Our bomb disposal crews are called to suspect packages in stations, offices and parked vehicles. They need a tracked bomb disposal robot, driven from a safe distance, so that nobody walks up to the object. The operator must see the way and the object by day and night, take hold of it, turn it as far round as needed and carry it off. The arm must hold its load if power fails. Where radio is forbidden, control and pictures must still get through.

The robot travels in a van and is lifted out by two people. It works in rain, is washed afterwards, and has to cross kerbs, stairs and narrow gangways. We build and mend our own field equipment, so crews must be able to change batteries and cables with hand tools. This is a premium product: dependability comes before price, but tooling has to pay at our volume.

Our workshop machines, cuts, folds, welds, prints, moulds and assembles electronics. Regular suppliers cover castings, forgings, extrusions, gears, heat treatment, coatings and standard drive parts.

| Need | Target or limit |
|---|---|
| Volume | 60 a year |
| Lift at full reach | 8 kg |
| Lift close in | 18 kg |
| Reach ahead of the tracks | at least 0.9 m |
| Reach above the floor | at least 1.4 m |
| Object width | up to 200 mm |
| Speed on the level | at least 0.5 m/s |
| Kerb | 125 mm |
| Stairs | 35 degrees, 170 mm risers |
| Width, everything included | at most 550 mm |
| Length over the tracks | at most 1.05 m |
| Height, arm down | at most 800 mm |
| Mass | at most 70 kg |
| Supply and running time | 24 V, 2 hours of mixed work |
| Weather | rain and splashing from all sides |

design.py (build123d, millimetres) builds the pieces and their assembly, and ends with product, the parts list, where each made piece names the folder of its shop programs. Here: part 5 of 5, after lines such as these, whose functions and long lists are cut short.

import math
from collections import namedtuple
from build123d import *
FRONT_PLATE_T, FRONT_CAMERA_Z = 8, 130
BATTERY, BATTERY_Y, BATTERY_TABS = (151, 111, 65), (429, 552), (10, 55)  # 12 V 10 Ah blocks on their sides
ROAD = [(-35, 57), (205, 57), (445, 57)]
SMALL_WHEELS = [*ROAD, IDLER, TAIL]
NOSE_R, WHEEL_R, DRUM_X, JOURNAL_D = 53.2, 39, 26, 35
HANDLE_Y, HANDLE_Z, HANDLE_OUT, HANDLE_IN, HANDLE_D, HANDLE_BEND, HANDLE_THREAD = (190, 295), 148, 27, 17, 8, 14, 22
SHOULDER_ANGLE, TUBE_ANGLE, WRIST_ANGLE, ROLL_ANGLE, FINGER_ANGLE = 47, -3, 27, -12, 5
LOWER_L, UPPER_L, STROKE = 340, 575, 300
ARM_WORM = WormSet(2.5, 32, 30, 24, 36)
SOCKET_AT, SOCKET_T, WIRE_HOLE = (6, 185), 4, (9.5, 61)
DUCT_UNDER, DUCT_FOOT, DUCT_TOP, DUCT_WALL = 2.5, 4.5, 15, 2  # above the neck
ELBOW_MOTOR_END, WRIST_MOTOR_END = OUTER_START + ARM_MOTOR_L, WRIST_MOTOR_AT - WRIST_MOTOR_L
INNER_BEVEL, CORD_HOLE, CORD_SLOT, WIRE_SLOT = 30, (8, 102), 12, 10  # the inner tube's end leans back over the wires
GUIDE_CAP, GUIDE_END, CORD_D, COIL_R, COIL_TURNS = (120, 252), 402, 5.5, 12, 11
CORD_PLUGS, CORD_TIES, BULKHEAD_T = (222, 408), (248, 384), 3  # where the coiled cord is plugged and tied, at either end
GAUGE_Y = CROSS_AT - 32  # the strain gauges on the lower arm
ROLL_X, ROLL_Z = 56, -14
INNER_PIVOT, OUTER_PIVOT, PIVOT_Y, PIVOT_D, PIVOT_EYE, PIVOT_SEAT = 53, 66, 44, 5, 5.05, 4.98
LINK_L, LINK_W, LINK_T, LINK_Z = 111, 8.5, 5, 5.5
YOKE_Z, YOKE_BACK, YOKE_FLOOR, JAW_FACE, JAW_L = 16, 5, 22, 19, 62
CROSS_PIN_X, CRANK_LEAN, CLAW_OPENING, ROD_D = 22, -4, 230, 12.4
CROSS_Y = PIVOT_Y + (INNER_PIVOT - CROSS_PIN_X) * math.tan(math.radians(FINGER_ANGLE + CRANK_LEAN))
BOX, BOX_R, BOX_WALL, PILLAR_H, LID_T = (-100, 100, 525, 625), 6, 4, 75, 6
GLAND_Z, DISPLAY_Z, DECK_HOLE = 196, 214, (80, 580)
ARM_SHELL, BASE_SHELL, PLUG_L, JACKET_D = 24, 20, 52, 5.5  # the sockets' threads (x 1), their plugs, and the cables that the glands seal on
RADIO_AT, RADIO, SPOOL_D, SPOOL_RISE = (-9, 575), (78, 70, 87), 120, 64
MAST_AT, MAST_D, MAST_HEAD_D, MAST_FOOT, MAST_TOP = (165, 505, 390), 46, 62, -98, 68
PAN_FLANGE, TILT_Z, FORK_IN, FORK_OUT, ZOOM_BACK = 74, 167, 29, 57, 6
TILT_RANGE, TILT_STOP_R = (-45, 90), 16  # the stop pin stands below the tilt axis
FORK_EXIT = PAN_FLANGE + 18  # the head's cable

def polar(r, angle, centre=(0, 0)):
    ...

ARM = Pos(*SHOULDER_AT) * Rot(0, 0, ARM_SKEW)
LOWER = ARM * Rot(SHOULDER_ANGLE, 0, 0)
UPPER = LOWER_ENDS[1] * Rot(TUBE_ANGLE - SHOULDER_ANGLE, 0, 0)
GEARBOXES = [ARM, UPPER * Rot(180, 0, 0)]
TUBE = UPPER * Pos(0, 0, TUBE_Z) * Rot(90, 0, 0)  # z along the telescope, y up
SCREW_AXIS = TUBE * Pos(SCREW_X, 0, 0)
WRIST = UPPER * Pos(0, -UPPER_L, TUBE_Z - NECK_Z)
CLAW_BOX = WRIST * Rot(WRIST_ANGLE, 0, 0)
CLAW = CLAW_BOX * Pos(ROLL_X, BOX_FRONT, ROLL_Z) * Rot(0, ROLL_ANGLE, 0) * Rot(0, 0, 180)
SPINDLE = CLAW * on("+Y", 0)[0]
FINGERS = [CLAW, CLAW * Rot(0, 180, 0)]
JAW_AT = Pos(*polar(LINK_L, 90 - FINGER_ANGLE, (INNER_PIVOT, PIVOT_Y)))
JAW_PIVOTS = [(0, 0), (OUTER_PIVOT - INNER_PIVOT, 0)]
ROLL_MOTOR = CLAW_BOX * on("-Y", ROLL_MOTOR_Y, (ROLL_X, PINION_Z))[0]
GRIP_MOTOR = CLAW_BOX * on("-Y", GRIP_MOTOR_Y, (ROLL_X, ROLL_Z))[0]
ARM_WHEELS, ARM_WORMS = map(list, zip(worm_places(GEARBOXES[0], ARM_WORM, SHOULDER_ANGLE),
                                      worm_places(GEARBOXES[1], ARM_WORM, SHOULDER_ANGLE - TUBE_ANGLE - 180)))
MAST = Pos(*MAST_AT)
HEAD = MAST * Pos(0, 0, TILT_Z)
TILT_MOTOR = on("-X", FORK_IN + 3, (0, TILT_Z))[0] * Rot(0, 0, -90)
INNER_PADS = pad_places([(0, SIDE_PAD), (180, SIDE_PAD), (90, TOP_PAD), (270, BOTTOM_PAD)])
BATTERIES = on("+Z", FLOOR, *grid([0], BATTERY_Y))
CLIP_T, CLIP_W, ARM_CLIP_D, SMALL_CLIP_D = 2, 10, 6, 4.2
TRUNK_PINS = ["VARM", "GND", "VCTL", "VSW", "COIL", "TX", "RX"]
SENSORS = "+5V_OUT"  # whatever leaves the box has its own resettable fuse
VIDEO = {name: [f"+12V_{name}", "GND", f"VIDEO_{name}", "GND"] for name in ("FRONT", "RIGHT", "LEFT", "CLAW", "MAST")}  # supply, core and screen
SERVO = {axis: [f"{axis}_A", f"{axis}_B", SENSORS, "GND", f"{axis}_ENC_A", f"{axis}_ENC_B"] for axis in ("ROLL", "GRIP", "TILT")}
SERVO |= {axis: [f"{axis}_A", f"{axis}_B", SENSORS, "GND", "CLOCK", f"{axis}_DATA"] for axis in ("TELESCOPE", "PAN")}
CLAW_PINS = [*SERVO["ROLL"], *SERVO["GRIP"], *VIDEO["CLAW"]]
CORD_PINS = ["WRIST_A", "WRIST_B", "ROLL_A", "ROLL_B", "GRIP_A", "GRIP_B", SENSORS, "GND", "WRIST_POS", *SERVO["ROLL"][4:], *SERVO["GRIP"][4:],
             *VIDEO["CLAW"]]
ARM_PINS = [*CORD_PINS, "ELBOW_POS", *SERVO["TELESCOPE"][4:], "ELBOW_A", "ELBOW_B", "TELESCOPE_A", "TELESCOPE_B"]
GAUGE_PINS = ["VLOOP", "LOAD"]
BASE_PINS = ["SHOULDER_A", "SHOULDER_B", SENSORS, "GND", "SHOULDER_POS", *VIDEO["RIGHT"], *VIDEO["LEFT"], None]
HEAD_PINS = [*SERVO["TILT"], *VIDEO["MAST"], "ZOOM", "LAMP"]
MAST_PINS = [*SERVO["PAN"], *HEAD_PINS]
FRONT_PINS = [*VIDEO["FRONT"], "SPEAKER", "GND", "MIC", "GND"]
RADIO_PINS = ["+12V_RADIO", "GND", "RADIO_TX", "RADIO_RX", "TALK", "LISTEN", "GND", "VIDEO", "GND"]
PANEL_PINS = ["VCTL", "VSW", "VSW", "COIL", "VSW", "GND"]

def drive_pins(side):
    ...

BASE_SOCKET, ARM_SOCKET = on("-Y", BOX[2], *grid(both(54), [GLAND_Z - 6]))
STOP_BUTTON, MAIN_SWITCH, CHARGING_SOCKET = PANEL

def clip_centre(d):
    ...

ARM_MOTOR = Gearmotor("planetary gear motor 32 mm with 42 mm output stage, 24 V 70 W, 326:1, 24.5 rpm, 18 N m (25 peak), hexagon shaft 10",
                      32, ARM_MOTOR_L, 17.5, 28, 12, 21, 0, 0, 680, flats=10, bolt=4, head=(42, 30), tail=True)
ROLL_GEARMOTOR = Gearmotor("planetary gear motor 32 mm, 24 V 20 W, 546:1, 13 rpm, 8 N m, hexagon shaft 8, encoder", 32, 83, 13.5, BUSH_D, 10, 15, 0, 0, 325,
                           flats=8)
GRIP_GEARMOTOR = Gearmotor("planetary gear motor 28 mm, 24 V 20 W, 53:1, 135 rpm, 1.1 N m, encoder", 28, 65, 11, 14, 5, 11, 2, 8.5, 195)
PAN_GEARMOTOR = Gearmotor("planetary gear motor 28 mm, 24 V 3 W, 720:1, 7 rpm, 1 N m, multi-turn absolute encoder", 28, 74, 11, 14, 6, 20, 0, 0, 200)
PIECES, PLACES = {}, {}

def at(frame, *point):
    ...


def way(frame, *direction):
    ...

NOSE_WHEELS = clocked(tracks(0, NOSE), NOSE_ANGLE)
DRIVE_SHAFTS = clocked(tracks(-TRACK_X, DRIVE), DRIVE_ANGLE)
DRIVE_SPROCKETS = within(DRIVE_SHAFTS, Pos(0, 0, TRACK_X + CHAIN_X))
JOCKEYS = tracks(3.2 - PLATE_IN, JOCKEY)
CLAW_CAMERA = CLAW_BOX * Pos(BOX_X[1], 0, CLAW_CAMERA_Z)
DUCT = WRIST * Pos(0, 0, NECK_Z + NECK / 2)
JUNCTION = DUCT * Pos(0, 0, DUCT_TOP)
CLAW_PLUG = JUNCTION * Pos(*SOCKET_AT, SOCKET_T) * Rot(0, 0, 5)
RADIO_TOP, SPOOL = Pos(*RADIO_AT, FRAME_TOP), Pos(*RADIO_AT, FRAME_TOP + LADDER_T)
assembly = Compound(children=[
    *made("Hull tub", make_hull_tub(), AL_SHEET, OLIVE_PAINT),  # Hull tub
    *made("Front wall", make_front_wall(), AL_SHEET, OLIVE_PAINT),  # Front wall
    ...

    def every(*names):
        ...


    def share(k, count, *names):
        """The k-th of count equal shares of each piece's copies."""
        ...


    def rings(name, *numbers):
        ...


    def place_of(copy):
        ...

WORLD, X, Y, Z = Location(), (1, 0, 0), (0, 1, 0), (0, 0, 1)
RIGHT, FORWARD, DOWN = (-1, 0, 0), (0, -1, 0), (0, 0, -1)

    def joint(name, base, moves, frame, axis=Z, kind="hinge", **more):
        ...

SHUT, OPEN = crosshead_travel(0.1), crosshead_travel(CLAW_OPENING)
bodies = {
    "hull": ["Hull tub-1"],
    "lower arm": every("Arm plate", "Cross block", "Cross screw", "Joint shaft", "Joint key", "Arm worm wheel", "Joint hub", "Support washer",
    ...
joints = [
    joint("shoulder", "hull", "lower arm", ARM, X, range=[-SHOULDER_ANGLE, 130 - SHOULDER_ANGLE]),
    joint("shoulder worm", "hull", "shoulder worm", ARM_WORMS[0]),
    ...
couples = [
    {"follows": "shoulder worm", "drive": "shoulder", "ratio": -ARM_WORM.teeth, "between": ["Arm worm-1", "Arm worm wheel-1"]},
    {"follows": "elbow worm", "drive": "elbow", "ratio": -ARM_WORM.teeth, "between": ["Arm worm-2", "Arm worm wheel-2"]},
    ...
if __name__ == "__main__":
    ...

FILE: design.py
    # The worms slide slowly in polyglycol gear grease (NLGI 1): with a friction of 0.14 they give 35%, from rest (0.17) 31%, less 3% in their
    # bearings. The Tr12 screw gives 33% and the Tr8 screw 40%. All lock themselves at rest, and idle bridges short their motors against creep.
    # Shoulder and elbow give 198 N m running and 174 from rest at rated current, 214 from rest at the drivers' limit.
    # 8 kg at full reach ask 168 N m of the shoulder, 18 kg close in 169 N m of the elbow and 39 N m of the wrist. With two teeth in mesh
    # the roots bear 105 MPa at most (140 at the limit); the wheels' aluminium bronze yields at 280.
    # The telescope's pads then rub with 420 N, the screw's offset included.
    # Tipping guard: the load gauge reads the lower arm's bending whether or not a motor runs, and the control board reads the slope. With
    # the joint angles they give the moment about the front road wheels. Above 70% of what the chassis restores, the tracks are held to
    # 0.1 m/s; at 92%, or if the gauge's loop breaks, every move that would raise it is stopped, the wrist's and the telescope's too.
    # 1400 N in the grip rod are 195 N at each jaw. By their encoders the grip motor follows the roll turn for turn, so the jaws stay put.
    drives = [
        {"joint": "shoulder", "by": ["Arm motor-1", "Arm motor shaft-1"], "rated": 195, "peak": 220, "speed": 4.6},
        {"joint": "elbow", "by": ["Arm motor-2", "Arm motor shaft-2"], "rated": 195, "peak": 220, "speed": 4.6},
        {"joint": "telescope", "by": ["Telescope motor-1", "Telescope motor shaft-1"], "rated": 830, "peak": 1000, "speed": 19},
        {"joint": "wrist", "by": ["Wrist motor-1", "Wrist motor shaft-1"], "rated": 50, "peak": 52, "speed": 8.6},
        {"joint": "roll", "by": ["Roll motor-1", "Roll motor shaft-1"], "rated": 12.5, "peak": 16, "speed": 44},
        {"joint": "grip", "by": ["Grip motor-1", "Grip motor shaft-1"], "rated": 1400, "peak": 1800, "speed": 4.5, "with": "roll"},
        {"joint": "pan", "by": ["Pan motor-1", "Pan motor shaft-1"], "rated": 1, "peak": 2, "speed": 40},
        {"joint": "tilt", "by": ["Tilt motor-1", "Tilt motor shaft-1"], "rated": 1, "peak": 2, "speed": 30},
    ]
    loops = []
    joins = [[copy, "Hull tub-1", "weld"] for copy in every("Front wall", "Rear wall", "Seam rail")]  # TIG, before the powder coat
    joins += [["Spool strap-1", "Tether spool-1", "tie"]]  # buckled
    joins += [[f"{name} plug-1", f"{name} socket-1", "snap"] for name in ("Arm", "Base")]  # the push-pull latch
    joins += [[*pair, "glue"] for pair in (
        *[("Load gauge-1", copy) for copy in every("Arm plate", "Cross block")],
        ("Speaker-1", "Front wall-1"), ("Microphone-1", "Front wall-1"), ("Battery display-1", "Rear box-1"),
        ("Front lens-1", "Front camera-1"), ("Zoom lens-1", "Zoom camera-1"),
        *zip(every("Battery buffer"), ("Hull tub-1", "Battery-1", "Hull tub-1")), *[(gasket, "Rear box-1") for gasket in every("Box gasket")],
        ("Battery pad-1", "Battery strap-1"), ("Battery pad-2", "Rear strap-1"), ("Pull loop-1", "Battery-2"),
        ("Tilt stop-1", "Camera fork-1"), ("Junction block-1", "Socket duct-1"), ("Mast cap-1", "Mast housing-1"),
        ("Slip ring stator-1", "Mast housing-1"), ("Slip ring rotor-1", "Pan spindle-1"),
        *zip(every("Tie mount"), ["Hull tub-1"] * 4 + ["Battery strap-1"] * 2 + ["Front deck-1"] * 3 + ["Gear cover-1"]),
        ("Tilt hub-1", "Camera head-1"), ("Pod plug-1", "Camera head-1"), *zip(every("Jaw pad"), ("Jaw-1", "Jaw-1", "Jaw-2", "Jaw-2")),
        ("Tilt motor shaft-1", "Tilt hub-1"),  # a removable retaining compound takes up the flat's play
        *zip(every("Potentiometer rotor"), every("Joint shaft", "Wrist shaft")),  # the same compound, once their zero is set
        ("Tilt pin-1", "Camera fork-1"), ("Zoom camera-1", "Camera head-1"), ("Lamp-1", "Camera head-1"), ("Lamp-2", "Camera head-1"))]

    # Every thread without a lock nut is set with a removable threadlocker, which also seals those that pass a wall; housings and
    # standoffs on the hull, the front camera, the gear covers and the camera fork's foot and cover are bedded in flange sealant
    # The m6 cross pins in the two lead screws and the wrist's key are tight by their tolerances, and drawn to size
    def pressed(host, *copies):
        joins.extend([copy, host, "press"] for copy in copies)

    pressed("Inner tube-1", *every("Wear pad")[:len(INNER_PADS)])
    pressed("Outer tube-1", *every("Wear pad")[len(INNER_PADS):])
    pressed("Screw block-1", *every("Screw bearing outer"))
    pressed("Lead screw-1", *every("Screw bearing inner", "Lead screw pin"))
    pressed("Push lug-1", "Lug pin-1")
    pressed("Wrist drum-1", "Wrist bearing outer-1", *every("Wrist worm bearing outer", "Wrist input bearing outer"))
    pressed("Wrist cover-1", "Wrist bearing outer-2")
    pressed("Wrist worm-1", *every("Wrist worm bearing inner", "Wrist input bearing inner"))
    pressed("Wrist shaft-1", "Wrist key-1", *every("Wrist bearing inner"))
    pressed("Claw box front-1", "Roll bearing outer-1", "Pinion bush-1", *every("Box dowel"))
    pressed("Claw box rear-1", "Roll bearing outer-2", "Pinion bush-2")
    pressed("Roll spindle-1", *every("Roll bearing inner"))
    pressed("Grip screw-1", "Grip screw pin-1")
    pressed("Claw yoke-1", *every("Yoke pin"))
    pressed("Crosshead-1", *every("Crosshead pin"))
    pressed("Mast housing-1", *every("Pan bearing outer"))
    pressed("Pan spindle-1", *every("Pan bearing inner"))

    for k, side in enumerate(("right", "left")):
        n, track = k + 1, f"{side} track"
        inner, discs = share(k, 2, "Wheel bearing inner"), share(k, 2, "Wheel disc")
        bodies[track] = share(k, 2, "Nose wheel", "Nose sprocket", "Sprocket screw", "Nose disc", "Nose disc screw") + inner[::6]
        bodies[f"{side} drive"] = share(k, 2, "Drive shaft", "Drive key", "Drive sprocket", "Sprocket set screw", "Traction output",
                                        "Drive bearing inner", "Drive circlip")
        bodies[f"{side} jockey"] = [f"Jockey roller-{n}"]
        joints += [joint(track, "hull", track, Pos(NOSE_WHEELS[k].position), X),
                   joint(f"{side} drive", "hull", f"{side} drive", Pos(DRIVE_SPROCKETS[k].position), X),
                   joint(f"{side} jockey", "hull", f"{side} jockey", Pos(JOCKEYS[k].position), X)]
        joins.append([f"Track belt-{n}", f"Belt cords-{n}", "overmould"])
        couples.append({"follows": f"{side} drive", "drive": track, "between": [f"Drive sprocket-{n}", f"Nose sprocket-{n}"], "belt": f"Chain-{n}"})
        drives.append({"joint": track, "by": [f"Traction motor-{n}", f"Traction output-{n}"], "rated": 15, "peak": 35, "speed": 600, "brake": True})
        for w, (wheel, name) in enumerate(zip(share(k, 2, "Road wheel", "Tail wheel"), ("front wheel", "middle wheel", "rear wheel", "idler", "tail wheel"))):
            name = f"{side} {name}"
            screws = share(10 * k + w, 20, "Wheel disc screw") + share(10 * k + w + 5, 20, "Wheel disc screw")
            bodies[name] = [wheel, *inner[w + 1::6], *discs[w::5], *screws]
            joints.append(joint(name, "hull", name, Pos(place_of(wheel).position), X))
            pressed(wheel, *inner[w + 1::6])
            if SMALL_WHEELS[w] not in ROAD[1:]:  # the others roll on the belt's straight run
                couples.append({"follows": name, "drive": track, "between": [wheel, f"Nose wheel-{n}"], "belt": f"Track belt-{n}"})
        pressed(f"Nose wheel-{n}", *inner[::6])
        pressed(f"Drive housing-{n}", f"Drive bearing outer-{n}", f"Shaft seal-{n}")
        pressed(f"Drive shaft-{n}", f"Drive bearing inner-{n}")

        pressed(f"Gear housing-{n}", f"Joint bearing outer-{2 * n - 1}", *share(k, 2, "Worm bearing outer", "Input bearing outer"))  # shoulder, then elbow
        pressed(f"Gear cover-{n}", f"Joint bearing outer-{2 * n}")
        pressed(f"Joint shaft-{n}", *share(k, 2, "Joint bearing inner"))
        pressed(f"Arm worm-{n}", *share(k, 2, "Worm bearing inner", "Input bearing inner"))

        crank, link, jaw, finger = f"{side} crank", f"{side} link", f"{side} jaw", FINGERS[k]
        bodies |= {crank: share(k, 2, "Finger crank"), link: share(k, 2, "Finger link"), jaw: share(k, 2, "Jaw", "Jaw pad", "Jaw pin", "Jaw pin screw")}
        joints += [joint(crank, "claw", crank, finger * Pos(INNER_PIVOT, PIVOT_Y)), joint(link, "claw", link, finger * Pos(OUTER_PIVOT, PIVOT_Y)),
                   joint(jaw, crank, jaw, finger * JAW_AT)]
        loops += [{"between": [link, jaw], "at": at(finger * JAW_AT, *JAW_PIVOTS[1]), "axis": way(finger)},
                  {"between": [crank, "crosshead"], "type": "slot", "at": at(finger, CROSS_PIN_X, CROSS_Y), "axis": way(finger),
                   "along": way(finger, *polar(1, 180 - CRANK_LEAN - FINGER_ANGLE))}]

    # ------------------------------------------------------------ order of assembly
    def names(copies):
        return [copies] if isinstance(copies, str) else list(copies)

    def first(*copies):
        return [{"put": list(copies)}]

    def put(copies, direction, travel, frame=WORLD, **more):
        return [{"put": names(copies), "from": way(frame, *direction), "travel": travel, **more}]

    def led(copies, frame, *moves):
        return [{"put": names(copies), "path": [way(frame, *move) for move in moves]}]

    def driven(copies, travel=40):
        """Screws, nuts and pins go in along their own axes; those that point one way share a step."""
        ways = {}
        for copy in names(copies):
            ways.setdefault(tuple(way(place_of(copy))), []).append(copy)
        return [{"put": some, "from": list(direction), "travel": travel} for direction, some in ways.items()]

    def from_the_side(copy):
        """A clip or its screw: off its seat, then out beside the arm."""
        seat = place_of(copy)
        return [{"put": [copy], "path": [way(seat, 0, 0, 70 if seat.position.Z < 200 else 20), [math.copysign(260, seat.position.X), 0, 0]]}]

    def seated(name, numbers, direction, travel, frame=WORLD):
        return [step for n in numbers for step in put(rings(name, n), direction, travel, frame)]

    def group(name, *steps):
        return [{"group": name, "steps": sum(steps, [])}]

    def track_steps(k):
        n, s = k + 1, (-1, 1)[k]
        out, back, shaft, b = (s, 0, 0), (-s, 0, 0), DRIVE_SHAFTS[k], 12 * k

        def mine(*pieces):
            return share(k, 2, *pieces)

        def side(p, *pieces):
            return share(2 * k + p, 4, *pieces)

        def wheel_steps(w, wheel, *before):
            """Both bearings are pressed on by their inner rings, on the bench."""
            return group(f"track wheel {n} {w}", first(wheel), *before, seated("Wheel", [b + w], back, 20), seated("Wheel", [b + w + 6], out, 20))

        return sum([
            *[led(mine(name), WORLD, (-75 * s, 0, 0), (0, -20, 0), (0, 0, 120)) for name in ("Hull washer", "Hull bolt")],
            led(mine("Traction motor", "Traction output"), WORLD, (-28 * s, 0, 0), (0, 0, 120)),
            group(f"drive shaft {n}", first(f"Drive shaft-{n}"), seated("Drive", [n], back, 70), put(f"Drive circlip-{n}", back, 60),
                  put(f"Drive key-{2 * n - 1}", X, 15, shaft)),
            group(f"drive housing {n}", first(f"Drive housing-{n}"), put(f"Shaft seal-{n}", out, 15), put(f"@drive shaft {n}", back, 110)),
            put(f"@drive housing {n}", out, 60), driven(mine("Gearmotor screw")), put(mine("Frame standoff"), out, 50),
            wheel_steps(1, f"Nose wheel-{n}", put(f"Nose sprocket-{n}", back, 30), driven(mine("Sprocket screw"))),
            *[wheel_steps(w, wheel) for w, wheel in enumerate(mine("Road wheel", "Tail wheel"), 2)],
            group(f"tensioner {n}", first(f"Tension block-{n}"), driven(f"Jack nut-{n}"), driven(f"Jack screw-{n}")),
            group(f"track frame {n}", first(f"Inner plate-{n}"), put(mine("Tension bar", "Belt skid", "Ramp skid", "Ground skid"), out, 30),
                  put(f"@tensioner {n}", out, 70),
                  *[put(washer, out, 70) for washer in mine("Jockey washer")], put(mine("Jockey stud", "Jockey roller"), out, 90), driven(f"Jockey nut-{n}"),
                  put(side(0, "Tail plate", "Guide ear"), back, 20), driven(side(0, "Tension screw", "Skid screw", "Ear screw")),
                  *[put(f"@track wheel {n} {w}", out, 80) for w in range(1, 7)],
                  put(side(0, "Nose disc", "Wheel disc"), back, 20), driven(side(0, "Nose disc screw", "Wheel disc screw"))),
            put(f"@track frame {n}", out, 110), put(mine("Frame spacer"), out, 80),
            driven(mine("Hull nut washer"), 80), driven(mine("Hull nut"), 80),  # the frame is now tight on the hull
            led(f"Drive key-{2 * n}", shaft, (8, 0, 0), (0, 0, 80)), put(f"Drive sprocket-{n}", out, 80),
            led(f"Sprocket set screw-{n}", shaft, (15, 0, 0), (0, 0, 80)), [{"put": [f"Chain-{n}"], "in_place": "wound"}],
            group(f"handle {n}", first(f"Handle-{n}"), put(mine("Handle collar nut"), back, 25)),
            group(f"outer plate {n}", first(f"Side plate-{n}"), put(f"@handle {n}", out, 30), driven(mine("Handle nut"))),
            put(f"@outer plate {n}", out, 40), put(side(1, "Tail plate"), out, 40), driven(mine("Frame washer")), driven(mine("Frame bolt")),
            driven(side(1, "Tension screw", "Skid screw")),
            # The belt is wound on with the tail wheel forward, then jacked taut and clamped
            group(f"belt {n}", first(f"Belt cords-{n}"), [{"put": [f"Track belt-{n}"], "in_place": "poured"}]),
            [{"put": [f"@belt {n}"], "in_place": "wound"}], led(f"Clamp bar-{n}", WORLD, (-5 * s, 0, 0), (0, 0, -90)),
            driven(mine("Clamp bolt"), 100),
            put(side(1, "Nose disc", "Wheel disc", "Guide ear"), out, 30),
            driven(side(1, "Nose disc screw", "Wheel disc screw", "Ear screw"))], [])

    def gearbox_steps(k):
        n, frame = k + 1, GEARBOXES[k]
        return sum([
            group(f"worm {n}", first(f"Arm worm-{n}"), seated("Input", [n], Y, 20, frame)),
            group(f"worm drive {n}", first(every("Motor mount", "Elbow mount")[k]), put(share(k, 2, "Arm motor", "Arm motor shaft"), Y, 70, frame),
                  driven(share(k, 2, "Arm motor screw"))),
            group(f"wheel {n}", first(f"Joint shaft-{n}"), driven(share(k, 2, "Joint key")), put(f"Arm worm wheel-{n}", X, 70, frame)),
            group(f"cover {n}", first(f"Gear cover-{n}"), seated("Joint", [2 * n], RIGHT, 20, frame)),
            group(f"gearbox {n}", first(f"Gear housing-{n}"), seated("Joint", [2 * n - 1], X, 55, frame), seated("Worm", [n], Y, 95, frame),
                  put(f"@wheel {n}", X, 80, frame), put(f"@cover {n}", X, 45, frame), driven(share(k, 2, "Gear cover screw")),
                  put(f"@worm {n}", Y, 95, frame, lead=math.pi * ARM_WORM.module, at=at(ARM_WORMS[k])), put(f"Arm worm shim-{n}", Y, 10, frame),
                  put(f"@worm drive {n}", Y, 30, frame), driven(share(k, 2, "Mount screw"), 140),
                  driven(share(k, 2, "Grease plug", "Side screw", "Filler cap")), put(share(k, 3, "Potentiometer", "Potentiometer rotor"), X, 30, frame),
                  driven(share(k, 3, "Potentiometer screw")), put(f"Support washer-{n}", X, 20, frame), put(f"Joint hub-{n}", RIGHT, 30, frame))], [])

    hull_steps = sum([
        put("Speaker-1", FORWARD, 15), put("Microphone-1", FORWARD, 15), put(["Front camera-1", "Front lens-1"], FORWARD, 40),
        driven(every("Front camera screw")), put("Front plate-1", FORWARD, 20), driven(every("Front plate screw")),
        put(["Tie mount-1", "Tie mount-2"], Z, 110), led(["Tie mount-3", "Tie mount-4"], WORLD, (-25, 0, 0), (0, -30, 0), (0, 0, 80)),
        driven(share(0, 2, "Board standoff"), 110), put("Power board-1", Z, 100), driven(share(0, 2, "Board screw"), 100),
        driven(every("Vent")[:2]), put("Tail ballast-1", Y, 60), driven(every("Ballast screw"), 60),
        *[group(f"strap {n}", first(strap), put(f"Battery pad-{n}", DOWN, 80)) for n, strap in enumerate(every("Battery strap", "Rear strap"), 1)],
        put("Battery buffer-3", Z, 110), led("@strap 2", WORLD, (0, BATTERY_Y[0] - BATTERY_Y[1] + 40, 0), (0, 0, 110)),
        group("rear battery", first("Battery-2"), put("Pull loop-1", FORWARD, 10)),
        led("@rear battery", WORLD, (0, BATTERY_Y[0] - BATTERY_Y[1], 0), (0, 0, 110)),  # both blocks go in and out by the lid
        driven(share(1, 2, "Strap screw"), 110),
        group("front battery", first("Battery-1"), put("Battery buffer-2", Y, 10)), put("@front battery", Z, 110), put("Battery buffer-1", Z, 110),
        put("@strap 1", Z, 110), driven(share(0, 2, "Strap screw"), 110), put(["Tie mount-5", "Tie mount-6"], Z, 40),
        put("Deck gasket-1", Z, 120), put(every("Deck washer"), Z, 20),
        group("arm base", first("Base plate-1"), put("@gearbox 1", Z, 20), driven(every("Foot screw")), put(every("Camera post"), Z, 140),
              driven(every("Post screw")), put("Front deck-1", DOWN, 20), driven(every("Base screw")),
              put(every("Tie mount")[6:9], Y, 140, ARM), driven("Tie mount-10", 110)),
        put("@arm base", Z, 120), driven(every("Front deck screw", "Edge screw"), 20)], [])

    claw_steps = sum([
        group("spindle", first("Claw box front-1"), seated("Roll", [1], Y, 25, CLAW_BOX), driven(["Pinion bush-1", *every("Box dowel")]),
              put("Roll spindle-1", Z, 40, SPINDLE), *[led(key, SPINDLE, (x, 0, 0), (0, 0, -30)) for key, x in zip(every("Roll key"), (4, -4))],
              put("Roll gear-1", DOWN, 30, SPINDLE), seated("Roll", [2], DOWN, 20, SPINDLE), put("Spindle circlip-1", DOWN, 10, SPINDLE)),
        group("claw box", first("Claw box rear-1"), put("Wrist shaft-1", RIGHT, 20, CLAW_BOX), driven(every("Flange screw"), 70), driven("Pinion bush-2"),
              put(every("Roll motor", "Roll motor shaft"), Y, 70, CLAW_BOX), driven(every("Roll motor screw")), driven("Roll pinion-1"),
              put(every("Grip motor", "Grip motor shaft"), Y, 80, CLAW_BOX), driven(every("Grip motor screw")), driven("Grip shim-1"),
              driven("Grip screw-1"), driven("Grip screw pin-1"), driven("Box plug-1"), put(["Thrust cage-1", "Thrust washer-1"], Z, 70, SPINDLE),
              put("@spindle", FORWARD, 70, CLAW_BOX), driven(every("Box screw"), 100),
              put("Motor cover-1", Y, 40, CLAW_BOX), driven(every("Motor cover screw"), 60)),
        group("wrist worm", first("Wrist worm-1"), seated("Wrist input", [1], Y, 20, WRIST)),
        group("wrist drive", first("Wrist motor plate-1"), put(every("Wrist motor", "Wrist motor shaft"), Y, 30, WRIST),
              driven(every("Wrist motor screw"))),
        group("wrist cover", first("Wrist cover-1"), seated("Wrist", [2], X, 20, WRIST)),
        group("inner tube", first("Inner tube-1"), *[put(shoe, DOWN, 10, place_of(shoe)) for shoe in every("Wear pad")[:len(INNER_PADS)]]),
        group("telescope", first("Outer tube-1"),
              [{"put": [shoe], "path": [way(place_of(shoe), 0, 0, -5), way(TUBE, 0, 0, 90)]} for shoe in every("Wear pad")[len(INNER_PADS):]],
              put("@inner tube", DOWN, 490, TUBE)),
        group("wrist", first("Wrist drum-1"), seated("Wrist", [1], RIGHT, 45, WRIST), put("Worm shim-1", Y, 125, WRIST),
              seated("Wrist worm", [1], Y, 125, WRIST),
              put(["Potentiometer-3", "Potentiometer rotor-3"], X, 20, WRIST), driven(share(2, 3, "Potentiometer screw")),
              put("@wrist worm", Y, 125, WRIST), put("@wrist drive", Y, 60, WRIST), driven(every("Motor plate screw"), 110),
              put("Cord anchor-1", DOWN, 20, TUBE), driven(every("Anchor screw"), 20), led("Wrist worm wheel-1", WRIST, (0, 0, -10), (-45, 0, 0)),
              driven("Socket duct-1"), driven(every("Duct screw")), driven("Junction block-1")),
        *[group(f"jaw {k + 1}", first(f"Jaw-{k + 1}"), put(share(k, 2, "Jaw pad"), RIGHT, 15, FINGERS[k])) for k in (0, 1)],
        group("crosshead", first("Grip rod-1"), put("Crosshead-1", Y, 30, CLAW))], [])

    arm_steps = sum([
        put("Arm plate-1", RIGHT, 12, ARM), put("Cross block-1", X, 100, ARM), put("@gearbox 2", X, 20, ARM), put("Arm plate-2", X, 12, ARM),
        driven(every("Cross screw")), driven(every("End washer")[:4], 8), driven(every("End screw")[:4], 20),
        put(["Drive camera-1", "Drive lens-1"], Z, 80), put(["Drive camera-2", "Drive lens-2"], Z, 80), driven(every("Drive camera screw")),
        put("Load gauge-1", DOWN, 45, LOWER), put("Cord guide-1", Z, 70, TUBE), driven(every("Guide screw"), 20),
        put("@telescope", Z, 360, TUBE), driven(every("Tube screw")), driven("Tube grommet-1", 20),
        put("Screw block-1", X, 20, TUBE), driven(every("Block screw")),
        led(every("Telescope motor", "Telescope motor shaft"), TUBE, (0, 0, -26), (50, 0, 0)),
        group("lead screw", first("Lead screw-1"), seated("Screw", [2, 1], DOWN, 20, TUBE), put("Screw circlip-1", DOWN, 10, TUBE)),
        put("@lead screw", Z, 360, TUBE), driven("Lead screw pin-1"), driven("Screw cap-1", 350), driven(every("Cap screw"), 370),
        put("Side box-1", X, 30, TUBE), driven(every("Side box screw")),
        group("push tube", first("Push tube-1"), put("Lead nut-1", DOWN, 30, TUBE)), put("@push tube", Z, 340, TUBE), driven("Guard tube-1", 350),
        put("Guard carrier-1", Z, 80, TUBE), driven(every("Carrier screw")), put("@wrist", Z, 110, TUBE), driven(every("Neck screw")),
        led("Push lug-1", WRIST, (0, -13, 0), (50, 0, 0)), driven(every("Lug screw"), 70), driven("Lug pin-1"),
        put("@claw box", X, 55, WRIST), put("Wrist key-1", RIGHT, 40, WRIST),
        put("@wrist cover", RIGHT, 20, WRIST), driven(every("Drum screw")), driven("End washer-5"), driven("End screw-5"),
        driven(every("Blanking screw"), 15), driven("Claw plug-1"),
        put("Claw yoke-1", Y, 30, CLAW), driven(every("Yoke screw"), 80), put("@crosshead", Y, 80, CLAW),
        put(every("Finger crank", "Finger link"), Y, 40, CLAW), driven(every("Yoke pin", "Crosshead pin")), driven("Rod washer-1"), driven("Rod nut-1"),
        put("@jaw 1", Y, 30, CLAW), put("@jaw 2", Y, 30, CLAW), driven(every("Jaw pin")), driven(every("Jaw pin screw")),
        put(every("Claw camera", "Claw camera face", "Claw lens"), X, 20, CLAW_BOX), driven(every("Claw camera screw"), 50)], [])

    rear_steps = sum([
        group("head", first("Camera head-1"), put("Tilt hub-1", X, 10)),
        group("mast", first("Mast housing-1"), put(every("Pan motor", "Pan motor shaft"), DOWN, 130), driven(every("Pan motor screw"), 85),
              put(["Slip ring stator-1", "Slip ring rotor-1"], Z, 60), seated("Pan", [1, 2], Z, 20), put("Pan spindle-1", Z, 70),
              driven("Pan set screw-1"), driven("Mast plug-1"), put("Mast cap-1", DOWN, 15), driven("Small gland-3"), put("Camera fork-1", Z, 10),
              driven(every("Fork screw"), 140), put("@head", Z, 70), driven(["Tilt pin-1", "Tilt stop-1"]),
              put(["Zoom camera-1", "Zoom lens-1"], FORWARD, 80), driven(every("Lamp")), put("Pod plug-1", Y, 40),
              put(every("Tilt motor", "Tilt motor shaft"), X, 45), put("Fork cover-1", X, 10), driven(every("Fork cover screw"))),
        group("rear box", first("Rear box-1"), put("Box gasket-1", DOWN, 5), put("Box gasket-2", Z, 5),
              driven(["Stop button-1", "Main switch-1", "Charging socket-1"]), driven(every("Switch nut")),
              driven([*every("Small gland")[:2], "Arm socket-1", "Base socket-1", "Vent-3"]),
              put(["Battery display-1", "Display window-1"], FORWARD, 35)),
        group("rear deck", first("Rear deck-1"), put(every("Upright"), Z, 10), driven(every("Upright screw")), put("Deck grommet-1", DOWN, 15),
              driven(share(1, 2, "Board standoff")), put("Control board-1", Z, 260), driven(share(1, 2, "Board screw")), driven(every("Box pillar"))),
        put("@rear deck", Z, 100), driven(every("Rear deck screw")), put("@rear box", Z, 270),
        put("Antenna bracket-1", Z, 130), driven("Antenna-1"), put("Mast bracket-1", Z, 70), driven(every("Bracket screw")),
        put("@mast", Z, 140), driven("Mast screw-1", 20),
        group("ladder", first("Ladder-1"), put(["Radio-1", "Radio boot-1"], DOWN, 10), put(["Tether spool-1", "Spool core-1"], Z, 10),
              driven(every("Radio screw"), 140), [{"put": ["Spool strap-1"], "in_place": "tied"}]),
        put("@ladder", Y, 130), driven(every("Ladder screw"))], [])

    order = sum([
        first("Hull tub-1"), put("Front wall-1", FORWARD, 10), put("Rear wall-1", Y, 10), put(every("Seam rail"), Z, 15),
        track_steps(0), track_steps(1), gearbox_steps(0), gearbox_steps(1), hull_steps, claw_steps, arm_steps, rear_steps,
        *[from_the_side(copy) for copy in every("Arm clip", "Small clip", "Clip screw", "Short clip screw")],
        led("Box lid-1", WORLD, (0, 0, 10), (0, 200, 0)),
        *[led(every(name), WORLD, (0, 0, 20), (0, 200, 0)) for name in ("Sealing washer", "Box lid screw")],
        led("Clamp knob-1", WORLD, (15, 0, 0), (0, -35, 0), (-200, 0, 0)),
        led("Battery lid-1", WORLD, (0, 0, 20), (0, -8, 0), (0, 0, 50), (-370, 0, 0)),
        led(every("Lid screw"), WORLD, (0, 0, 80), (-370, 0, 0)),
        led("Base plug-1", WORLD, (0, -20, 0), (0, 0, 50), (-250, 0, 0)), led("Arm plug-1", WORLD, (0, -45, 0), (0, 0, 50), (250, 0, 0))], [])

    # ------------------------------------------------------------ wiring
    # Rails
    #   BAT   24 V: two 12 V 10 Ah blocks in series, to the power board; the controller holds the drives to 20 A together, 30 A for seconds
    #   VCTL  24 V, 3 A fuse on BAT: to the charging socket (2 A) and the main switch, then as VSW to the display, the load gauge and three converters:
    #         5 V 1 A for the logic; 12 V 1 A for the radio alone (0.67 A); 12 V 2 A for cameras and lamps (1.25 A). Each camera, the
    #         sensors' 5 V and the gauge have a resettable fuse, so a pinched lead leaves the controller and the link alive
    #   COIL  VSW through the stop button: feeds the precharge, the contactor, both brakes and the enable of the ten half bridges
    #   VM    24 V behind a 30 A fuse and the contactor: traction bridges, and through a 10 A fuse (VARM) the arm's bridges, 8 A together at most
    # Loads
    #   traction motors, 8.5 A (20 A for 2 s): two BTN8982 and a 15 A fuse each; harnesses Right motor and Left motor
    #   their brakes, 0.33 A, and encoders: IRLML2060 and ATtiny1616; harnesses Right brake and Left brake
    #   shoulder motor, 3.4 A (4.2 A peak), and its potentiometer: two BTN8962, ATmega2561; harnesses Base socket and Base
    #   elbow the same, telescope 2.9 A (3.5 A peak) with its encoder: the same chips; harnesses Arm socket and Arm
    #   wrist, 1.6 A, with its potentiometer; roll and grip, 1.05 A (1.35 A peak), with their encoders: DRV8871; harnesses Arm, Cord, Wrist,
    #   Wrist angle and Claw
    #   pan and tilt motors, 0.2 A, with their encoders: DRV8871; lamps: IRLML2060; harness Mast and, past the slip ring, Head
    #   five cameras: 75 ohm coax in Hull, Base, Arm, Cord, Wrist, Claw, Mast and Head to a TMUX1108 and a THS7374
    #   loudspeaker (LM386) and microphone: harness Hull; radio: harnesses Radio, Antenna and Tether; switches and display: harness Panel
    def lead(copy, frame, point, out, **more):
        return {"on": copy, "by": "lead", "at": at(frame, *point), "out": way(frame, *out), "pitch": 1.3, **more}

    def soldered(copy, frame, point, out, after, **more):
        return lead(copy, frame, point, out, by="solder", after=after, fitted_in_place=True, **more)

    def plugged(copy, kind, frame, point, out, **more):
        return {"on": copy, "by": kind, "at": at(frame, *point), "out": way(frame, *out), **more}

    def socket(board, number):
        return {"board": f"{board} board-1", "ref": f"J{number}", "fitted_in_place": board == "Control"}

    def clipped(copy):
        x, z = clip_centre(ARM_CLIP_D if copy.startswith("Arm") else SMALL_CLIP_D)
        return {"by": copy, "at": at(place_of(copy), x, 0, z), "along": way(place_of(copy), *Y)}

    def gland(copy):
        return {"by": copy, "at": at(place_of(copy), 0, 0, 7), "along": way(place_of(copy))}

    def tied(copy, frame=None, point=(0, 0, 7), along=Y):
        return {"tie": copy, "at": at(frame or place_of(copy), *point), "along": way(frame or place_of(copy), *along)}

    def breakout(frame, point, along):
        return {"at": at(frame, *point), "along": way(frame, *along)}

    def bare(*stops, frame=WORLD):
        return [at(frame, *stop) if isinstance(stop, tuple) else stop for stop in stops]

    def sleeved(*stops, frame=WORLD):
        return {"via": bare(*stops, frame=frame), "cover": "sleeve"}

    def colour(net):
        return "black" if net == "GND" or net.endswith("_B") else "red" if net[0] in "+V" and "VIDEO" not in net else "grey"

    def loom(plug, nets, *loads):
        """Wires from a plug's pins in turn to each load (end, number of wires, size, amps)."""
        wires = []
        for end, count, size, amps in loads:
            for _ in range(count):
                net, pin = nets[len(wires)], sum(w[2].startswith(f"{end}.") for w in wires) + 1
                wires.append([net, f"{plug}.{len(wires) + 1}", f"{end}.{pin}", f"{size} {colour(net)}", amps])
        return wires

    def linked(*links, wires=(), cables=()):
        """Wires and coax for each link (end, its nets, other end, its nets); the nets are looked for from where the other end's begin."""
        wires, cables = list(wires), list(cables)
        for a, pins, b, nets in links:
            k = next((k for k in range(len(pins)) if pins[k:k + len(nets)] == nets), 0)
            for n, net in enumerate(nets):
                k = pins.index(net, k) if net in pins[k:] else pins.index(net)
                lead_net = nets[n - 1] if net == "GND" else net
                size, amps = RATED.get(lead_net.removesuffix("_A").removesuffix("_B"), (SIGNAL, 0.02))
                if lead_net.startswith("VIDEO"):
                    cables += [{"kind": "coax 75 ohm", "d": 1.1, "from": a, "to": b, "cores": []}] * (net != "GND")
                    cables[-1]["cores"].append([net, str(k + 1), str(n + 1), colour(net), 0.01])
                else:
                    wires.append([net, f"{a}.{k + 1}", f"{b}.{n + 1}", f"{size} {colour(net)}", amps])
        return {"wires": wires, "cables": cables}

    def jacketed(kind, d, start, end, nets):
        """A round cable, pin for pin."""
        return {"kind": kind, "d": d, "from": start, "to": end,
                "cores": [[net, str(n), str(n), colour(net), RATED.get(net.removesuffix("_A").removesuffix("_B"), (SIGNAL, 0.2))[1]]
                          for n, net in enumerate(nets, 1)]}

    def inline(holder, mate, angle, z, out, **more):
        """One half of a pair of plugs inside the telescope."""
        return plugged(holder, "JST PHD 18", TUBE, (*polar(COIL_R, angle), z), out, row=way(TUBE, *X), mates=mate, **more)

    HEAVY, MOTOR, SIGNAL = "AWG22 PTFE flex", "AWG26 PTFE flex", "AWG28 PTFE flex"
    RATED = {"SHOULDER": (HEAVY, 3.4), "ELBOW": (HEAVY, 3.4), "TELESCOPE": (HEAVY, 2.9), "WRIST": (MOTOR, 1.6), "ROLL": (MOTOR, 1.05),
             "GRIP": (MOTOR, 1.05), "PAN": (SIGNAL, 0.2), "TILT": (SIGNAL, 0.2), "LAMP": (SIGNAL, 0.35), "SPEAKER": (SIGNAL, 0.25)}
    RATED |= {f"+12V_{name}": (SIGNAL, 0.7 if name in ("MAST", "RADIO") else 0.17) for name in (*VIDEO, "RADIO")}
    # The retractile cord is heat-set to its coils, which hang on the guide's rod clear of the inner tube's end
    COIL_POINTS, COIL_ENDS = 8 * COIL_TURNS + 4, (CORD_TIES[0] + 18, CORD_TIES[1] - 18)
    coil = [(*polar(COIL_R, 45 * k - 90), COIL_ENDS[0] + (COIL_ENDS[1] - COIL_ENDS[0]) * k / COIL_POINTS) for k in range(COIL_POINTS + 1)]
    tabs = [{"on": f"Battery-{k + 1}", "by": "spade 6.3", "at": at(place, -58, -BATTERY[1] / 2 - 4.6, z), "out": list(X), "row": list(Z)}
            for k, place in enumerate(BATTERIES) for z in BATTERY_TABS]
    strapped = {"after": "Tie mount-5"}
    harnesses = [
        {"name": "Battery", "after": "@rear battery", "ends": {"board": socket("Power", 1), "plus": tabs[1] | strapped, "minus": tabs[2]},
         "holds": {"strap": tied("Tie mount-5") | strapped},
         "runs": [bare("board", 125, (-48, 332, 118), (-12, 342, 114), (-10, 364, 110), "plus"),
                  bare("board", 190, (-50, 322, 128), (14, 345, 131), "strap", 175, (20, 480, 130), (18, 491, 105), (8, 491, 70), "minus")],
         "wires": [["BAT", "board.2", "plus.1", "AWG12 silicone red", 20], ["GND", "board.1", "minus.1", "AWG12 silicone black", 20]]},
        {"name": "Battery link", "after": "@rear battery", "ends": {"front": tabs[0] | strapped, "rear": tabs[3]},
         "holds": {"strap": tied("Tie mount-6") | strapped},
         "runs": [bare("front", 160, (-4, 368, 70), (4, 366, 108), (0, 385, 130), "strap", 105, (-6, 478, 131), (-12, 491, 115), "rear")],
         "wires": [["MID", "front.1", "rear.1", "AWG12 silicone blue", 20]]},
        {"name": "Hull", "after": "@rear deck",
         "ends": {"power": socket("Power", 2), "trunk": socket("Control", 1), "front": socket("Control", 5),
                  "camera": lead("Front camera-1", WORLD, (0, 28, FRONT_CAMERA_Z), Y),
                  "speaker": lead("Speaker-1", place_of("Speaker-1"), (0, 0, -5.5), DOWN),
                  "microphone": lead("Microphone-1", place_of("Microphone-1"), (0, 0, 4.5), Z)},
         "holds": {"nose": tied("Tie mount-1"), "floor": tied("Tie mount-2"), "wall": tied("Tie mount-3", point=(0, 0, 9)),
                   "tail": tied("Tie mount-4", point=(0, 0, 9)), "box": breakout(WORLD, (*DECK_HOLE, 172), Z)},
         "runs": [bare("camera", 105, (0, 55, 95), "nose"), bare("speaker", 125, (38, 32, 80), (8, 50, 62), "nose"),
                  bare("microphone", 145, (-34, 10, 108), (-12, 45, 66), "nose"),
                  sleeved("nose", 112, "floor", 280, (40, 246, 62), (98, 262, 70), (104, 330, 98), "wall"), sleeved("power", 110, (70, 345, 112), "wall"),
                  sleeved("wall", 117, "tail", 130, (94, 566, 114), (80, 580, 146), "box"),
                  bare("box", 90, (58, 580, 208), "trunk"), bare("box", 70, (66, 569, 197), "front")],
         **linked(("front", FRONT_PINS, "camera", VIDEO["FRONT"]), ("front", FRONT_PINS, "speaker", FRONT_PINS[4:6]),
                  ("front", FRONT_PINS, "microphone", FRONT_PINS[6:]),
                  wires=loom("power", ["VARM>VM", *TRUNK_PINS[1:]], ("trunk", 2, "AWG16 PTFE", 8), ("trunk", 3, HEAVY, 2), ("trunk", 2, HEAVY, 0.01)))},
        {"name": "Panel", "after": "@rear box",
         "ends": {"board": socket("Control", 7), "main": lead("Main switch-1", MAIN_SWITCH, (0, 0, -28), DOWN, by="solder", pitch=6),
                  "stop": lead("Stop button-1", STOP_BUTTON, (0, 0, -28), DOWN, by="solder", pitch=6),
                  "charge": lead("Charging socket-1", CHARGING_SOCKET, (0, 0, -28), DOWN, by="solder", pitch=6),
                  "display": lead("Battery display-1", place_of("Battery display-1"), (0, 0, -BOX_WALL - 2), DOWN)},
         "holds": {"branch": breakout(WORLD, (-14, 563, 197), Z)},
         "runs": [bare("board", 24, "branch"), bare("branch", 52, (-22, 573, 214), "main"), bare("branch", 78, (-2, 566, 216), (24, 578, 216), "stop"),
                  bare("branch", 50, (-7, 553, 215), "display"), bare("branch", 82, (-26, 562, 216), (-56, 576, 216), "charge")],
         "wires": loom("board", PANEL_PINS, ("main", 2, HEAVY, 2), ("stop", 2, HEAVY, 0.8), ("display", 1, HEAVY, 0.02), ("charge", 1, HEAVY, 2))
         + [["GND", "charge.1", "display.2", f"{HEAVY} black", 0.02], ["VCTL", "main.1", "charge.2", f"{HEAVY} red", 2]]},
        {"name": "Base socket", "after": "@rear box",
         "ends": {"board": socket("Control", 3), "socket": lead("Base socket-1", BASE_SOCKET, (0, 0, -8), DOWN, by="solder", pitch=1.2, amps=6.5, mm2=0.34)},
         "runs": [bare("board", 65, (-56, 564, 200), "socket")], **linked(("board", BASE_PINS, "socket", BASE_PINS[:-1]))},
        {"name": "Arm socket", "after": "@rear box",
         "ends": {"board": socket("Control", 2), "gauge": socket("Control", 9),
                  "socket": lead("Arm socket-1", ARM_SOCKET, (0, 0, -8), DOWN, by="solder", pitch=0.8, amps=4, mm2=0.34)},
         "holds": {"branch": breakout(WORLD, (44, 560, 202), (0.6, -0.7, -0.4))},
         "runs": [bare("board", 65, (22, 572, 210), "branch", 33, "socket"), bare("gauge", 70, (28, 582, 206), "branch")],
         **linked(("socket", ARM_PINS + GAUGE_PINS, "board", ARM_PINS), ("socket", ARM_PINS + GAUGE_PINS, "gauge", GAUGE_PINS))},
        # Both plugs are pulled to lift the battery lid or to take the arm off
        {"name": "Base", "after": "Base plug-1",
         "ends": {"plug": plugged("Base socket-1", "push-pull 14", BASE_SOCKET, (0, 0, PLUG_L), Z, drawn="Base plug-1", amps=6.5, mm2=0.34),
                  "motor": lead("Arm motor-1", place_of("Arm motor-1"), (0, 0, -ARM_MOTOR.length), DOWN),
                  "angle": lead("Potentiometer-1", ARM, (32.5, 0, -24), DOWN),
                  "right": lead("Drive camera-1", place_of("Drive camera-1"), (0, 56, 0), Y),
                  "left": lead("Drive camera-2", place_of("Drive camera-2"), (0, 56, 0), Y)},
         "holds": {"deck": clipped("Small clip-1"),
                   **{name: tied(f"Tie mount-{n}") for n, name in enumerate(("middle tie", "right tie", "left tie", "cover tie"), 7)}},
         "runs": [sleeved("plug", 250, (-54, 410, 160), (-52, 300, 158), "deck"),
                  sleeved("deck", 128, (-38, 167, -66), (-20, 203, -57), "motor", frame=ARM),
                  sleeved("deck", 100, "right tie", 125, (-88, 80, -44), "right", frame=ARM), sleeved("deck", 85, (-32, 152, -84), "middle tie", frame=ARM),
                  sleeved("middle tie", 140, (31, 112, -74), "cover tie", 52, "angle", frame=ARM),
                  sleeved("middle tie", 120, (56, 142, -74), "left tie", 125, (82, 80, -44), "left", frame=ARM)],
         **linked(*[("plug", BASE_PINS, *load) for load in
                    (("motor", BASE_PINS[:2]), ("angle", BASE_PINS[2:5]), ("right", VIDEO["RIGHT"]), ("left", VIDEO["LEFT"]))])},
        # The inner branch is taped to the elbow motor first. The cord guide goes over it, the cord is slipped on the rod and plugged, and the
        # telescope slides on, its slot passing the branch. The cord's front end is drawn out of the tube, plugged and tied to the wired
        # wrist, and goes back in with it. A worn cord is changed the same way, with no joint unsoldered or unglued.
        {"name": "Arm", "after": "Load gauge-1",
         "ends": {"plug": plugged("Arm socket-1", "push-pull 26", ARM_SOCKET, (0, 0, PLUG_L), Z, drawn="Arm plug-1", after="Arm plug-1", amps=4, mm2=0.34),
                  "gauge": lead("Load gauge-1", LOWER, (20, GAUGE_Y + 16, -14), X),
                  "elbow": plugged("Arm motor-2", "Nano-Fit 2", TUBE, (-8, 1, ELBOW_MOTOR_END), Z, row=way(TUBE, *X), after="Guide screw-1"),
                  "telescope": lead("Telescope motor-1", SCREW_AXIS, (0, -15, 62), FORWARD, row=way(TUBE), after="Cap screw-1"),
                  "elbow angle": lead("Potentiometer-2", UPPER, (33, *polar(24, 160)), (0, *polar(1, 160))),
                  "cord": inline("Cord guide-1", "Cord.rear", 270, CORD_PLUGS[0], DOWN, after="Guide screw-1")},
         "holds": {**{name: clipped(f"Arm clip-{n}") | {"after": "Short clip screw-2"}
                      for n, name in enumerate([*(f"clip {n}" for n in range(1, 6)), "tube"], 1)},
                   "rear": {"by": "tape", "on": "Arm motor-2", **breakout(TUBE, (*polar(17.6, -45), 160), Z)}},
         "runs": [sleeved("plug", 250, (60, 410, 162), (68, 300, 159), "clip 1", 118, "clip 2"),
                  sleeved("clip 2", 244, (58, 30, -62), (59, 22, 0), "clip 3", 137, "clip 4", frame=ARM),
                  sleeved("clip 3", 80, (58, 124, -14), (46, 132, -28), "gauge", frame=LOWER),
                  sleeved("clip 4", 250, (60, -22, -28), (60, -40, 20), "clip 5", frame=UPPER),
                  sleeved("clip 5", 114, (31, -31, 168), "tube", frame=TUBE), sleeved("tube", 105, (14, -34, 92), (42, -33, 66), "telescope", frame=TUBE),
                  sleeved("tube", 120, (16, -37, 88), (32, -38, 52), "elbow angle", frame=TUBE),
                  bare("tube", 100, (CORD_HOLE[0], -24, CORD_HOLE[1]), (12.5, -12.5, 118), "rear", frame=TUBE),
                  bare("rear", 80, (8, -3, 200), (0, 1, 208), "elbow", frame=TUBE), bare("rear", 63, "cord")],
         **linked(*[("plug", ARM_PINS + GAUGE_PINS, *load) for load in
                    (("cord", CORD_PINS), ("elbow", ["ELBOW_A", "ELBOW_B"]), ("telescope", SERVO["TELESCOPE"]), ("elbow angle", ["ELBOW_POS"]),
                     ("gauge", GAUGE_PINS))],
                  wires=[[net, f"telescope.{n + 1}", f"elbow angle.{n}", f"{SIGNAL} {colour(net)}", 0.01] for n, net in ((2, SENSORS), (3, "GND"))])},
        {"name": "Cord", "after": "Guide screw-1",
         "ends": {"rear": inline("Cord guide-1", "Arm.cord", 270, CORD_PLUGS[0], Z),
                  "front": inline("Cord anchor-1", "Wrist.cord", 90, CORD_PLUGS[1], DOWN)},
         "holds": {"guide": tied("Cord guide-1", TUBE, (0, -COIL_R, CORD_TIES[0]), Z), "anchor": tied("Cord anchor-1", TUBE, (0, COIL_R, CORD_TIES[1]), Z)},
         "runs": [bare("rear", 23, "guide", 905, *coil, "anchor", 21, "front", frame=TUBE)],
         "cables": [jacketed("retractile coiled PUR flex cord, 15x0.14 with 75 ohm video core", CORD_D, "rear", "front", CORD_PINS)]},
        {"name": "Wrist", "after": "Junction block-1",
         "ends": {"cord": inline("Cord anchor-1", "Cord.front", 90, CORD_PLUGS[1], Z),
                  "motor": plugged("Wrist motor-1", "Nano-Fit 2", TUBE, (8, 2, WRIST_MOTOR_END), DOWN, row=way(TUBE, *X)),
                  "socket": soldered("Junction block-1", JUNCTION, (*SOCKET_AT, 0), DOWN, "Duct screw-1", pitch=0.6, row=way(JUNCTION, *X))},
         "holds": {"front": tied("Wrist motor-1", TUBE, (*polar(17.6, 45), 455), Z)},
         "runs": [bare("cord", 31, "motor"), bare("cord", 50, "front"),
                  sleeved("front", 225, (13, 85, -11), (*WIRE_HOLE, -3), (9.5, 72, 8), (9.5, 100, 9), (9, 165, 8), "socket", frame=DUCT)],
         **linked(("cord", CORD_PINS, "motor", CORD_PINS[:2]), ("cord", CORD_PINS, "socket", CORD_PINS[2:]))},
        {"name": "Wrist angle", "after": "Claw plug-1",
         "ends": {"block": lead("Junction block-1", JUNCTION, (14, SOCKET_AT[1] - 13, SOCKET_T / 2), FORWARD, row=way(JUNCTION, *X)),
                  "angle": lead("Potentiometer-3", WRIST, (20, *polar(24, 40)), (0, *polar(1, 40)))},
         "holds": {"duct": tied("Socket duct-1", point=(14, 108, DUCT_TOP + 1.1))},
         "runs": [sleeved("block", 66, "duct", 135, (17, 52, 74), (20, 28, 46), "angle", frame=WRIST)],
         "wires": loom("block", CORD_PINS[6:9], ("angle", 3, SIGNAL, 0.01))},
        {"name": "Claw", "after": "Short clip screw-2",
         "ends": {"plug": plugged("Junction block-1", "M12 17", CLAW_PLUG, (0, -18, 10.5), FORWARD, drawn="Claw plug-1"),
                  "roll": soldered("Roll motor-1", ROLL_MOTOR, (0, 0, -ROLL_GEARMOTOR.length), DOWN, "Box screw-1"),
                  "grip": soldered("Grip motor-1", GRIP_MOTOR, (0, 0, -GRIP_GEARMOTOR.length), DOWN, "Box screw-1"),
                  "camera": lead("Claw camera-1", CLAW_CAMERA, (29, 16, 0), Y)},
         "holds": {"bridge": tied("Socket duct-1", point=(-0.3, 46, 12)), "clip": clipped("Small clip-2")},
         "runs": [sleeved("plug", 130, (-3, 105, 79), (-3, 70, 73), "bridge", 258, (20, 10, 60), (22, -34, 36), (22, -48, -8), (25, -22, -46), "clip",
                          frame=WRIST),
                  bare("clip", 126, (54, 60, -42), (ROLL_X, 69, -30), (ROLL_X, 72, 0), "roll", frame=CLAW_BOX),
                  bare("clip", 92, (54, 60, -42), (ROLL_X, 68, -30), "grip", frame=CLAW_BOX),
                  sleeved("clip", 150, (62, 40, -42), (96, 46, -8), "camera", frame=CLAW_BOX)],
         **linked(*[("plug", CLAW_PINS, *load) for load in (("roll", SERVO["ROLL"]), ("grip", SERVO["GRIP"]), ("camera", VIDEO["CLAW"]))])},
        {"name": "Mast", "after": "Mast screw-1",
         "ends": {"board": socket("Control", 4),
                  "pan": soldered("Pan motor-1", place_of("Pan motor-1"), (0, 0, -PAN_GEARMOTOR.length), DOWN, "Pan motor-1"),
                  "ring": lead("Slip ring stator-1", MAST, (*polar(18, 45), 18), DOWN, pitch=0.6, row=[*polar(1, 135), 0]),
                  "jacket": {"by": "strip", "on": "Mast cap-1", **breakout(MAST, (0, 0, MAST_FOOT + 6), Z)}},
         "holds": {"box": gland("Small gland-2"), "mast": gland("Small gland-3")},
         "runs": [bare("board", 79, (64, 594, 210), "box", 215, (152, 590, 204), (168, 556, 190), (166, 515, 216), "mast", 16, "jacket"),  # a drip loop
                  bare("jacket", 16, "pan"), bare("jacket", 125, (*polar(17, 45), -72), (*polar(17, 45), 0), "ring", frame=MAST)],
         **linked(("jacket", MAST_PINS, "pan", SERVO["PAN"]), ("jacket", MAST_PINS, "ring", HEAD_PINS),
                  cables=[jacketed("round PUR flex cable, 16x0.14 with 75 ohm video core", JACKET_D, "board", "jacket", MAST_PINS)])},
        {"name": "Head", "after": "Fork screw-1",
         "ends": {"ring": lead("Slip ring rotor-1", MAST, (0, 13, 42), Z, pitch=0.6, row=list(X)),
                  "tilt": lead("Tilt motor-1", MAST * TILT_MOTOR, (-62.5, 0, -12.5), RIGHT, by="solder", fitted_in_place=True),
                  "camera": lead("Zoom camera-1", HEAD, (0, ZOOM_BACK, 0), Y, by="solder", fitted_in_place=True),
                  **{f"lamp {n}": lead(f"Lamp-{n}", place_of(f"Lamp-{n}"), (0, 0, -20), DOWN, row=list(Z), by="solder", fitted_in_place=True)
                     for n in (1, 2)}},
         "holds": {"branch": breakout(MAST, (0, 11.5, PAN_FLANGE + 7), Z), "fork": tied("Camera fork-1", MAST, (0.7, 25, FORK_EXIT)),
                   "head": tied("Camera head-1", HEAD, (0.7, 45, 0)) | {"after": "Tilt pin-1"}},
         "runs": [bare("ring", 40, "branch", 20, "fork"), bare("branch", 82, (12, 8, PAN_FLANGE + 24), (34, 8, PAN_FLANGE + 24), "tilt", frame=MAST),
                  sleeved("fork", 150, (0, 58, 96), (0, 82, 130), (0, 68, 164), "head", frame=MAST), bare("head", 42, "camera"),
                  *[bare("head", 96, (0, 14, 22), (0, 12, 46), f"lamp {n}", frame=HEAD) for n in (1, 2)]],
         **linked(("ring", HEAD_PINS, "tilt", SERVO["TILT"]), ("ring", HEAD_PINS, "camera", [*VIDEO["MAST"], "ZOOM"]),
                  *[("ring", HEAD_PINS, f"lamp {n}", [VIDEO["MAST"][0], "LAMP"]) for n in (1, 2)])},
        {"name": "Radio", "after": "Ladder screw-1",
         "ends": {"board": socket("Control", 6), "radio": lead("Radio-1", RADIO_TOP, (-RADIO[0] / 2, -20, -78), RIGHT, pitch=0.95)},
         "holds": {"gland": gland("Small gland-1"), "tie": tied("Upright-1", point=(0, -9, 262), along=Z)},
         "runs": [bare("board", 81, (-79, 566, 200), "gland", 200, (-82, 478, 194), (-100, 478, 172), (-114, 508, 182), (-111, 520, 220), "tie",  # a drip loop
                       135, (-98, 524, 316), "radio")],
         "cables": [jacketed("round PUR flex cable, 7x0.25 with 75 ohm video core", JACKET_D, "board", "radio", RADIO_PINS)]},
        # The fixed end of the spool's fibre; the other is drawn from its eye to the console
        {"name": "Tether", "after": "Ladder screw-1",
         "ends": {"spool": lead("Tether spool-1", SPOOL, (25, 23, SPOOL_RISE - 38), Y),
                  "radio": plugged("Radio-1", "LC", RADIO_TOP, (25, RADIO[1] / 2, -50), Y)},
         "runs": [sleeved("spool", 190, (25, 75, 30), (25, 115, -10), "radio", frame=RADIO_TOP)],
         "cables": [{"kind": "fibre", "d": 2, "from": "spool", "to": "radio"}]},
        {"name": "Antenna", "after": "Ladder screw-1",
         "ends": {"antenna": lead("Antenna-1", place_of("Antenna-1"), (0, 0, -16), DOWN),
                  "radio": plugged("Radio-1", "SMA", RADIO_TOP, (-RADIO[0] / 2, 20, -75), RIGHT)},
         "holds": {"tie": tied("Upright-2", point=(0, -7.6, 270), along=Z)},
         "runs": [bare("antenna", 195, (-138, 536, 235), (-122, 575, 208), "tie", 105, (-100, 604, 322), "radio")],
         "cables": [{"kind": "coax RG174", "d": 2.8, "from": "antenna", "to": "radio"}]},
    ]
    for k, side in enumerate(("Right", "Left")):
        motor, s = f"Traction motor-{k + 1}", (-1, 1)[k]
        harnesses += [
            {"name": f"{side} motor", "after": "Board screw-1",
             "ends": {"board": socket("Power", 3 + k) | {"keyed": "by a coloured sleeve"},
                      "motor": lead(motor, place_of(motor), (138, 0, -72.5), DOWN, pitch=4)},
             "runs": [sleeved("board", 160, (s * 40, 270, 118), (s * 20, 208, 108), "motor")],
             "wires": loom("board", [f"{side[0]}_FUSED", f"{side[0]}_B"], ("motor", 2, "AWG16 silicone", 8.5))},
            {"name": f"{side} brake", "after": "Board screw-1",
             "ends": {"board": socket("Power", 5 + k) | {"keyed": "by a coloured sleeve"}, "brake": lead(motor, place_of(motor), (190, 0, -41), X)},
             "runs": [sleeved("board", 65, (s * 62, 258, 100), "brake")],
             "wires": loom("board", drive_pins(side[0]), ("brake", 2, MOTOR, 0.33), ("brake", 4, MOTOR, 0.02))}]

    def driving(angle):
        """Both tracks turn, and the road wheels on their straight runs with them."""
        return {f"{side} {name}": round(angle * ratio) for side in ("right", "left")
                for name, ratio in (("track", 1), ("middle wheel", NOSE_R / WHEEL_R), ("rear wheel", NOSE_R / WHEEL_R))}

    product = {
        "name": "Vanguard tracked bomb disposal robot",
        "yearly": 60,
        "pieces": PIECES, "bodies": bodies, "joins": joins, "joints": joints, "loops": loops, "couples": couples, "drives": drives,
        "stops": [{"joint": "telescope", "at": 0, "between": ["Wrist drum-1", "Outer tube-1"]},
                  {"joint": "telescope", "at": STROKE, "between": ["Wear pad-1", "Wear pad-5"]},
                  {"joint": "grip", "at": SHUT, "between": ["Jaw pad-1", "Jaw pad-4"]},
                  *[{"joint": "tilt", "at": end, "between": ["Camera head-1", "Tilt stop-1"]} for end in TILT_RANGE]],
        "tools": [{"on": "Claw yoke-1", "at": at(CLAW, 0, PIVOT_Y + LINK_L + 16, 0), "payload_kg": 8}],  # extended; 18 kg close in
        "order": order,
        "harnesses": harnesses,
        "spec": {"grams": 67000, "volts": 24, "run_hours": 2,
                 "loads": [{"on": "Handle-1", "newtons": 330, "way": list(Z), "at": at(place_of("Handle-1"), 0, 0, HANDLE_OUT)},  # half its weight
                           {"on": "Jaw-1", "newtons": 90, "way": list(DOWN), "at": at(place_of("Jaw-1"), -5, 16, YOKE_Z)}]},  # half of 18 kg
        "show": [{"move": {**driving(240), "pan": 50, "tilt": -20}, "seconds": 1.2},
                 {"move": {"shoulder": 62, "elbow": 42, "telescope": 160, "wrist": -25, "grip": OPEN, "roll": -ROLL_ANGLE, "pan": -12}, "seconds": 1.8},
                 {"move": {"grip": -5}, "seconds": 0.7},
                 {"move": {"shoulder": 30, "elbow": 55, "telescope": STROKE, "wrist": 0, "roll": 180, "tilt": 25}, "seconds": 1.5},
                 {"move": {"shoulder": 0, "elbow": 0, "telescope": 0, "roll": 0, "grip": 0, "pan": 0, "tilt": 0, **driving(0)}, "seconds": 1.5}],
    }
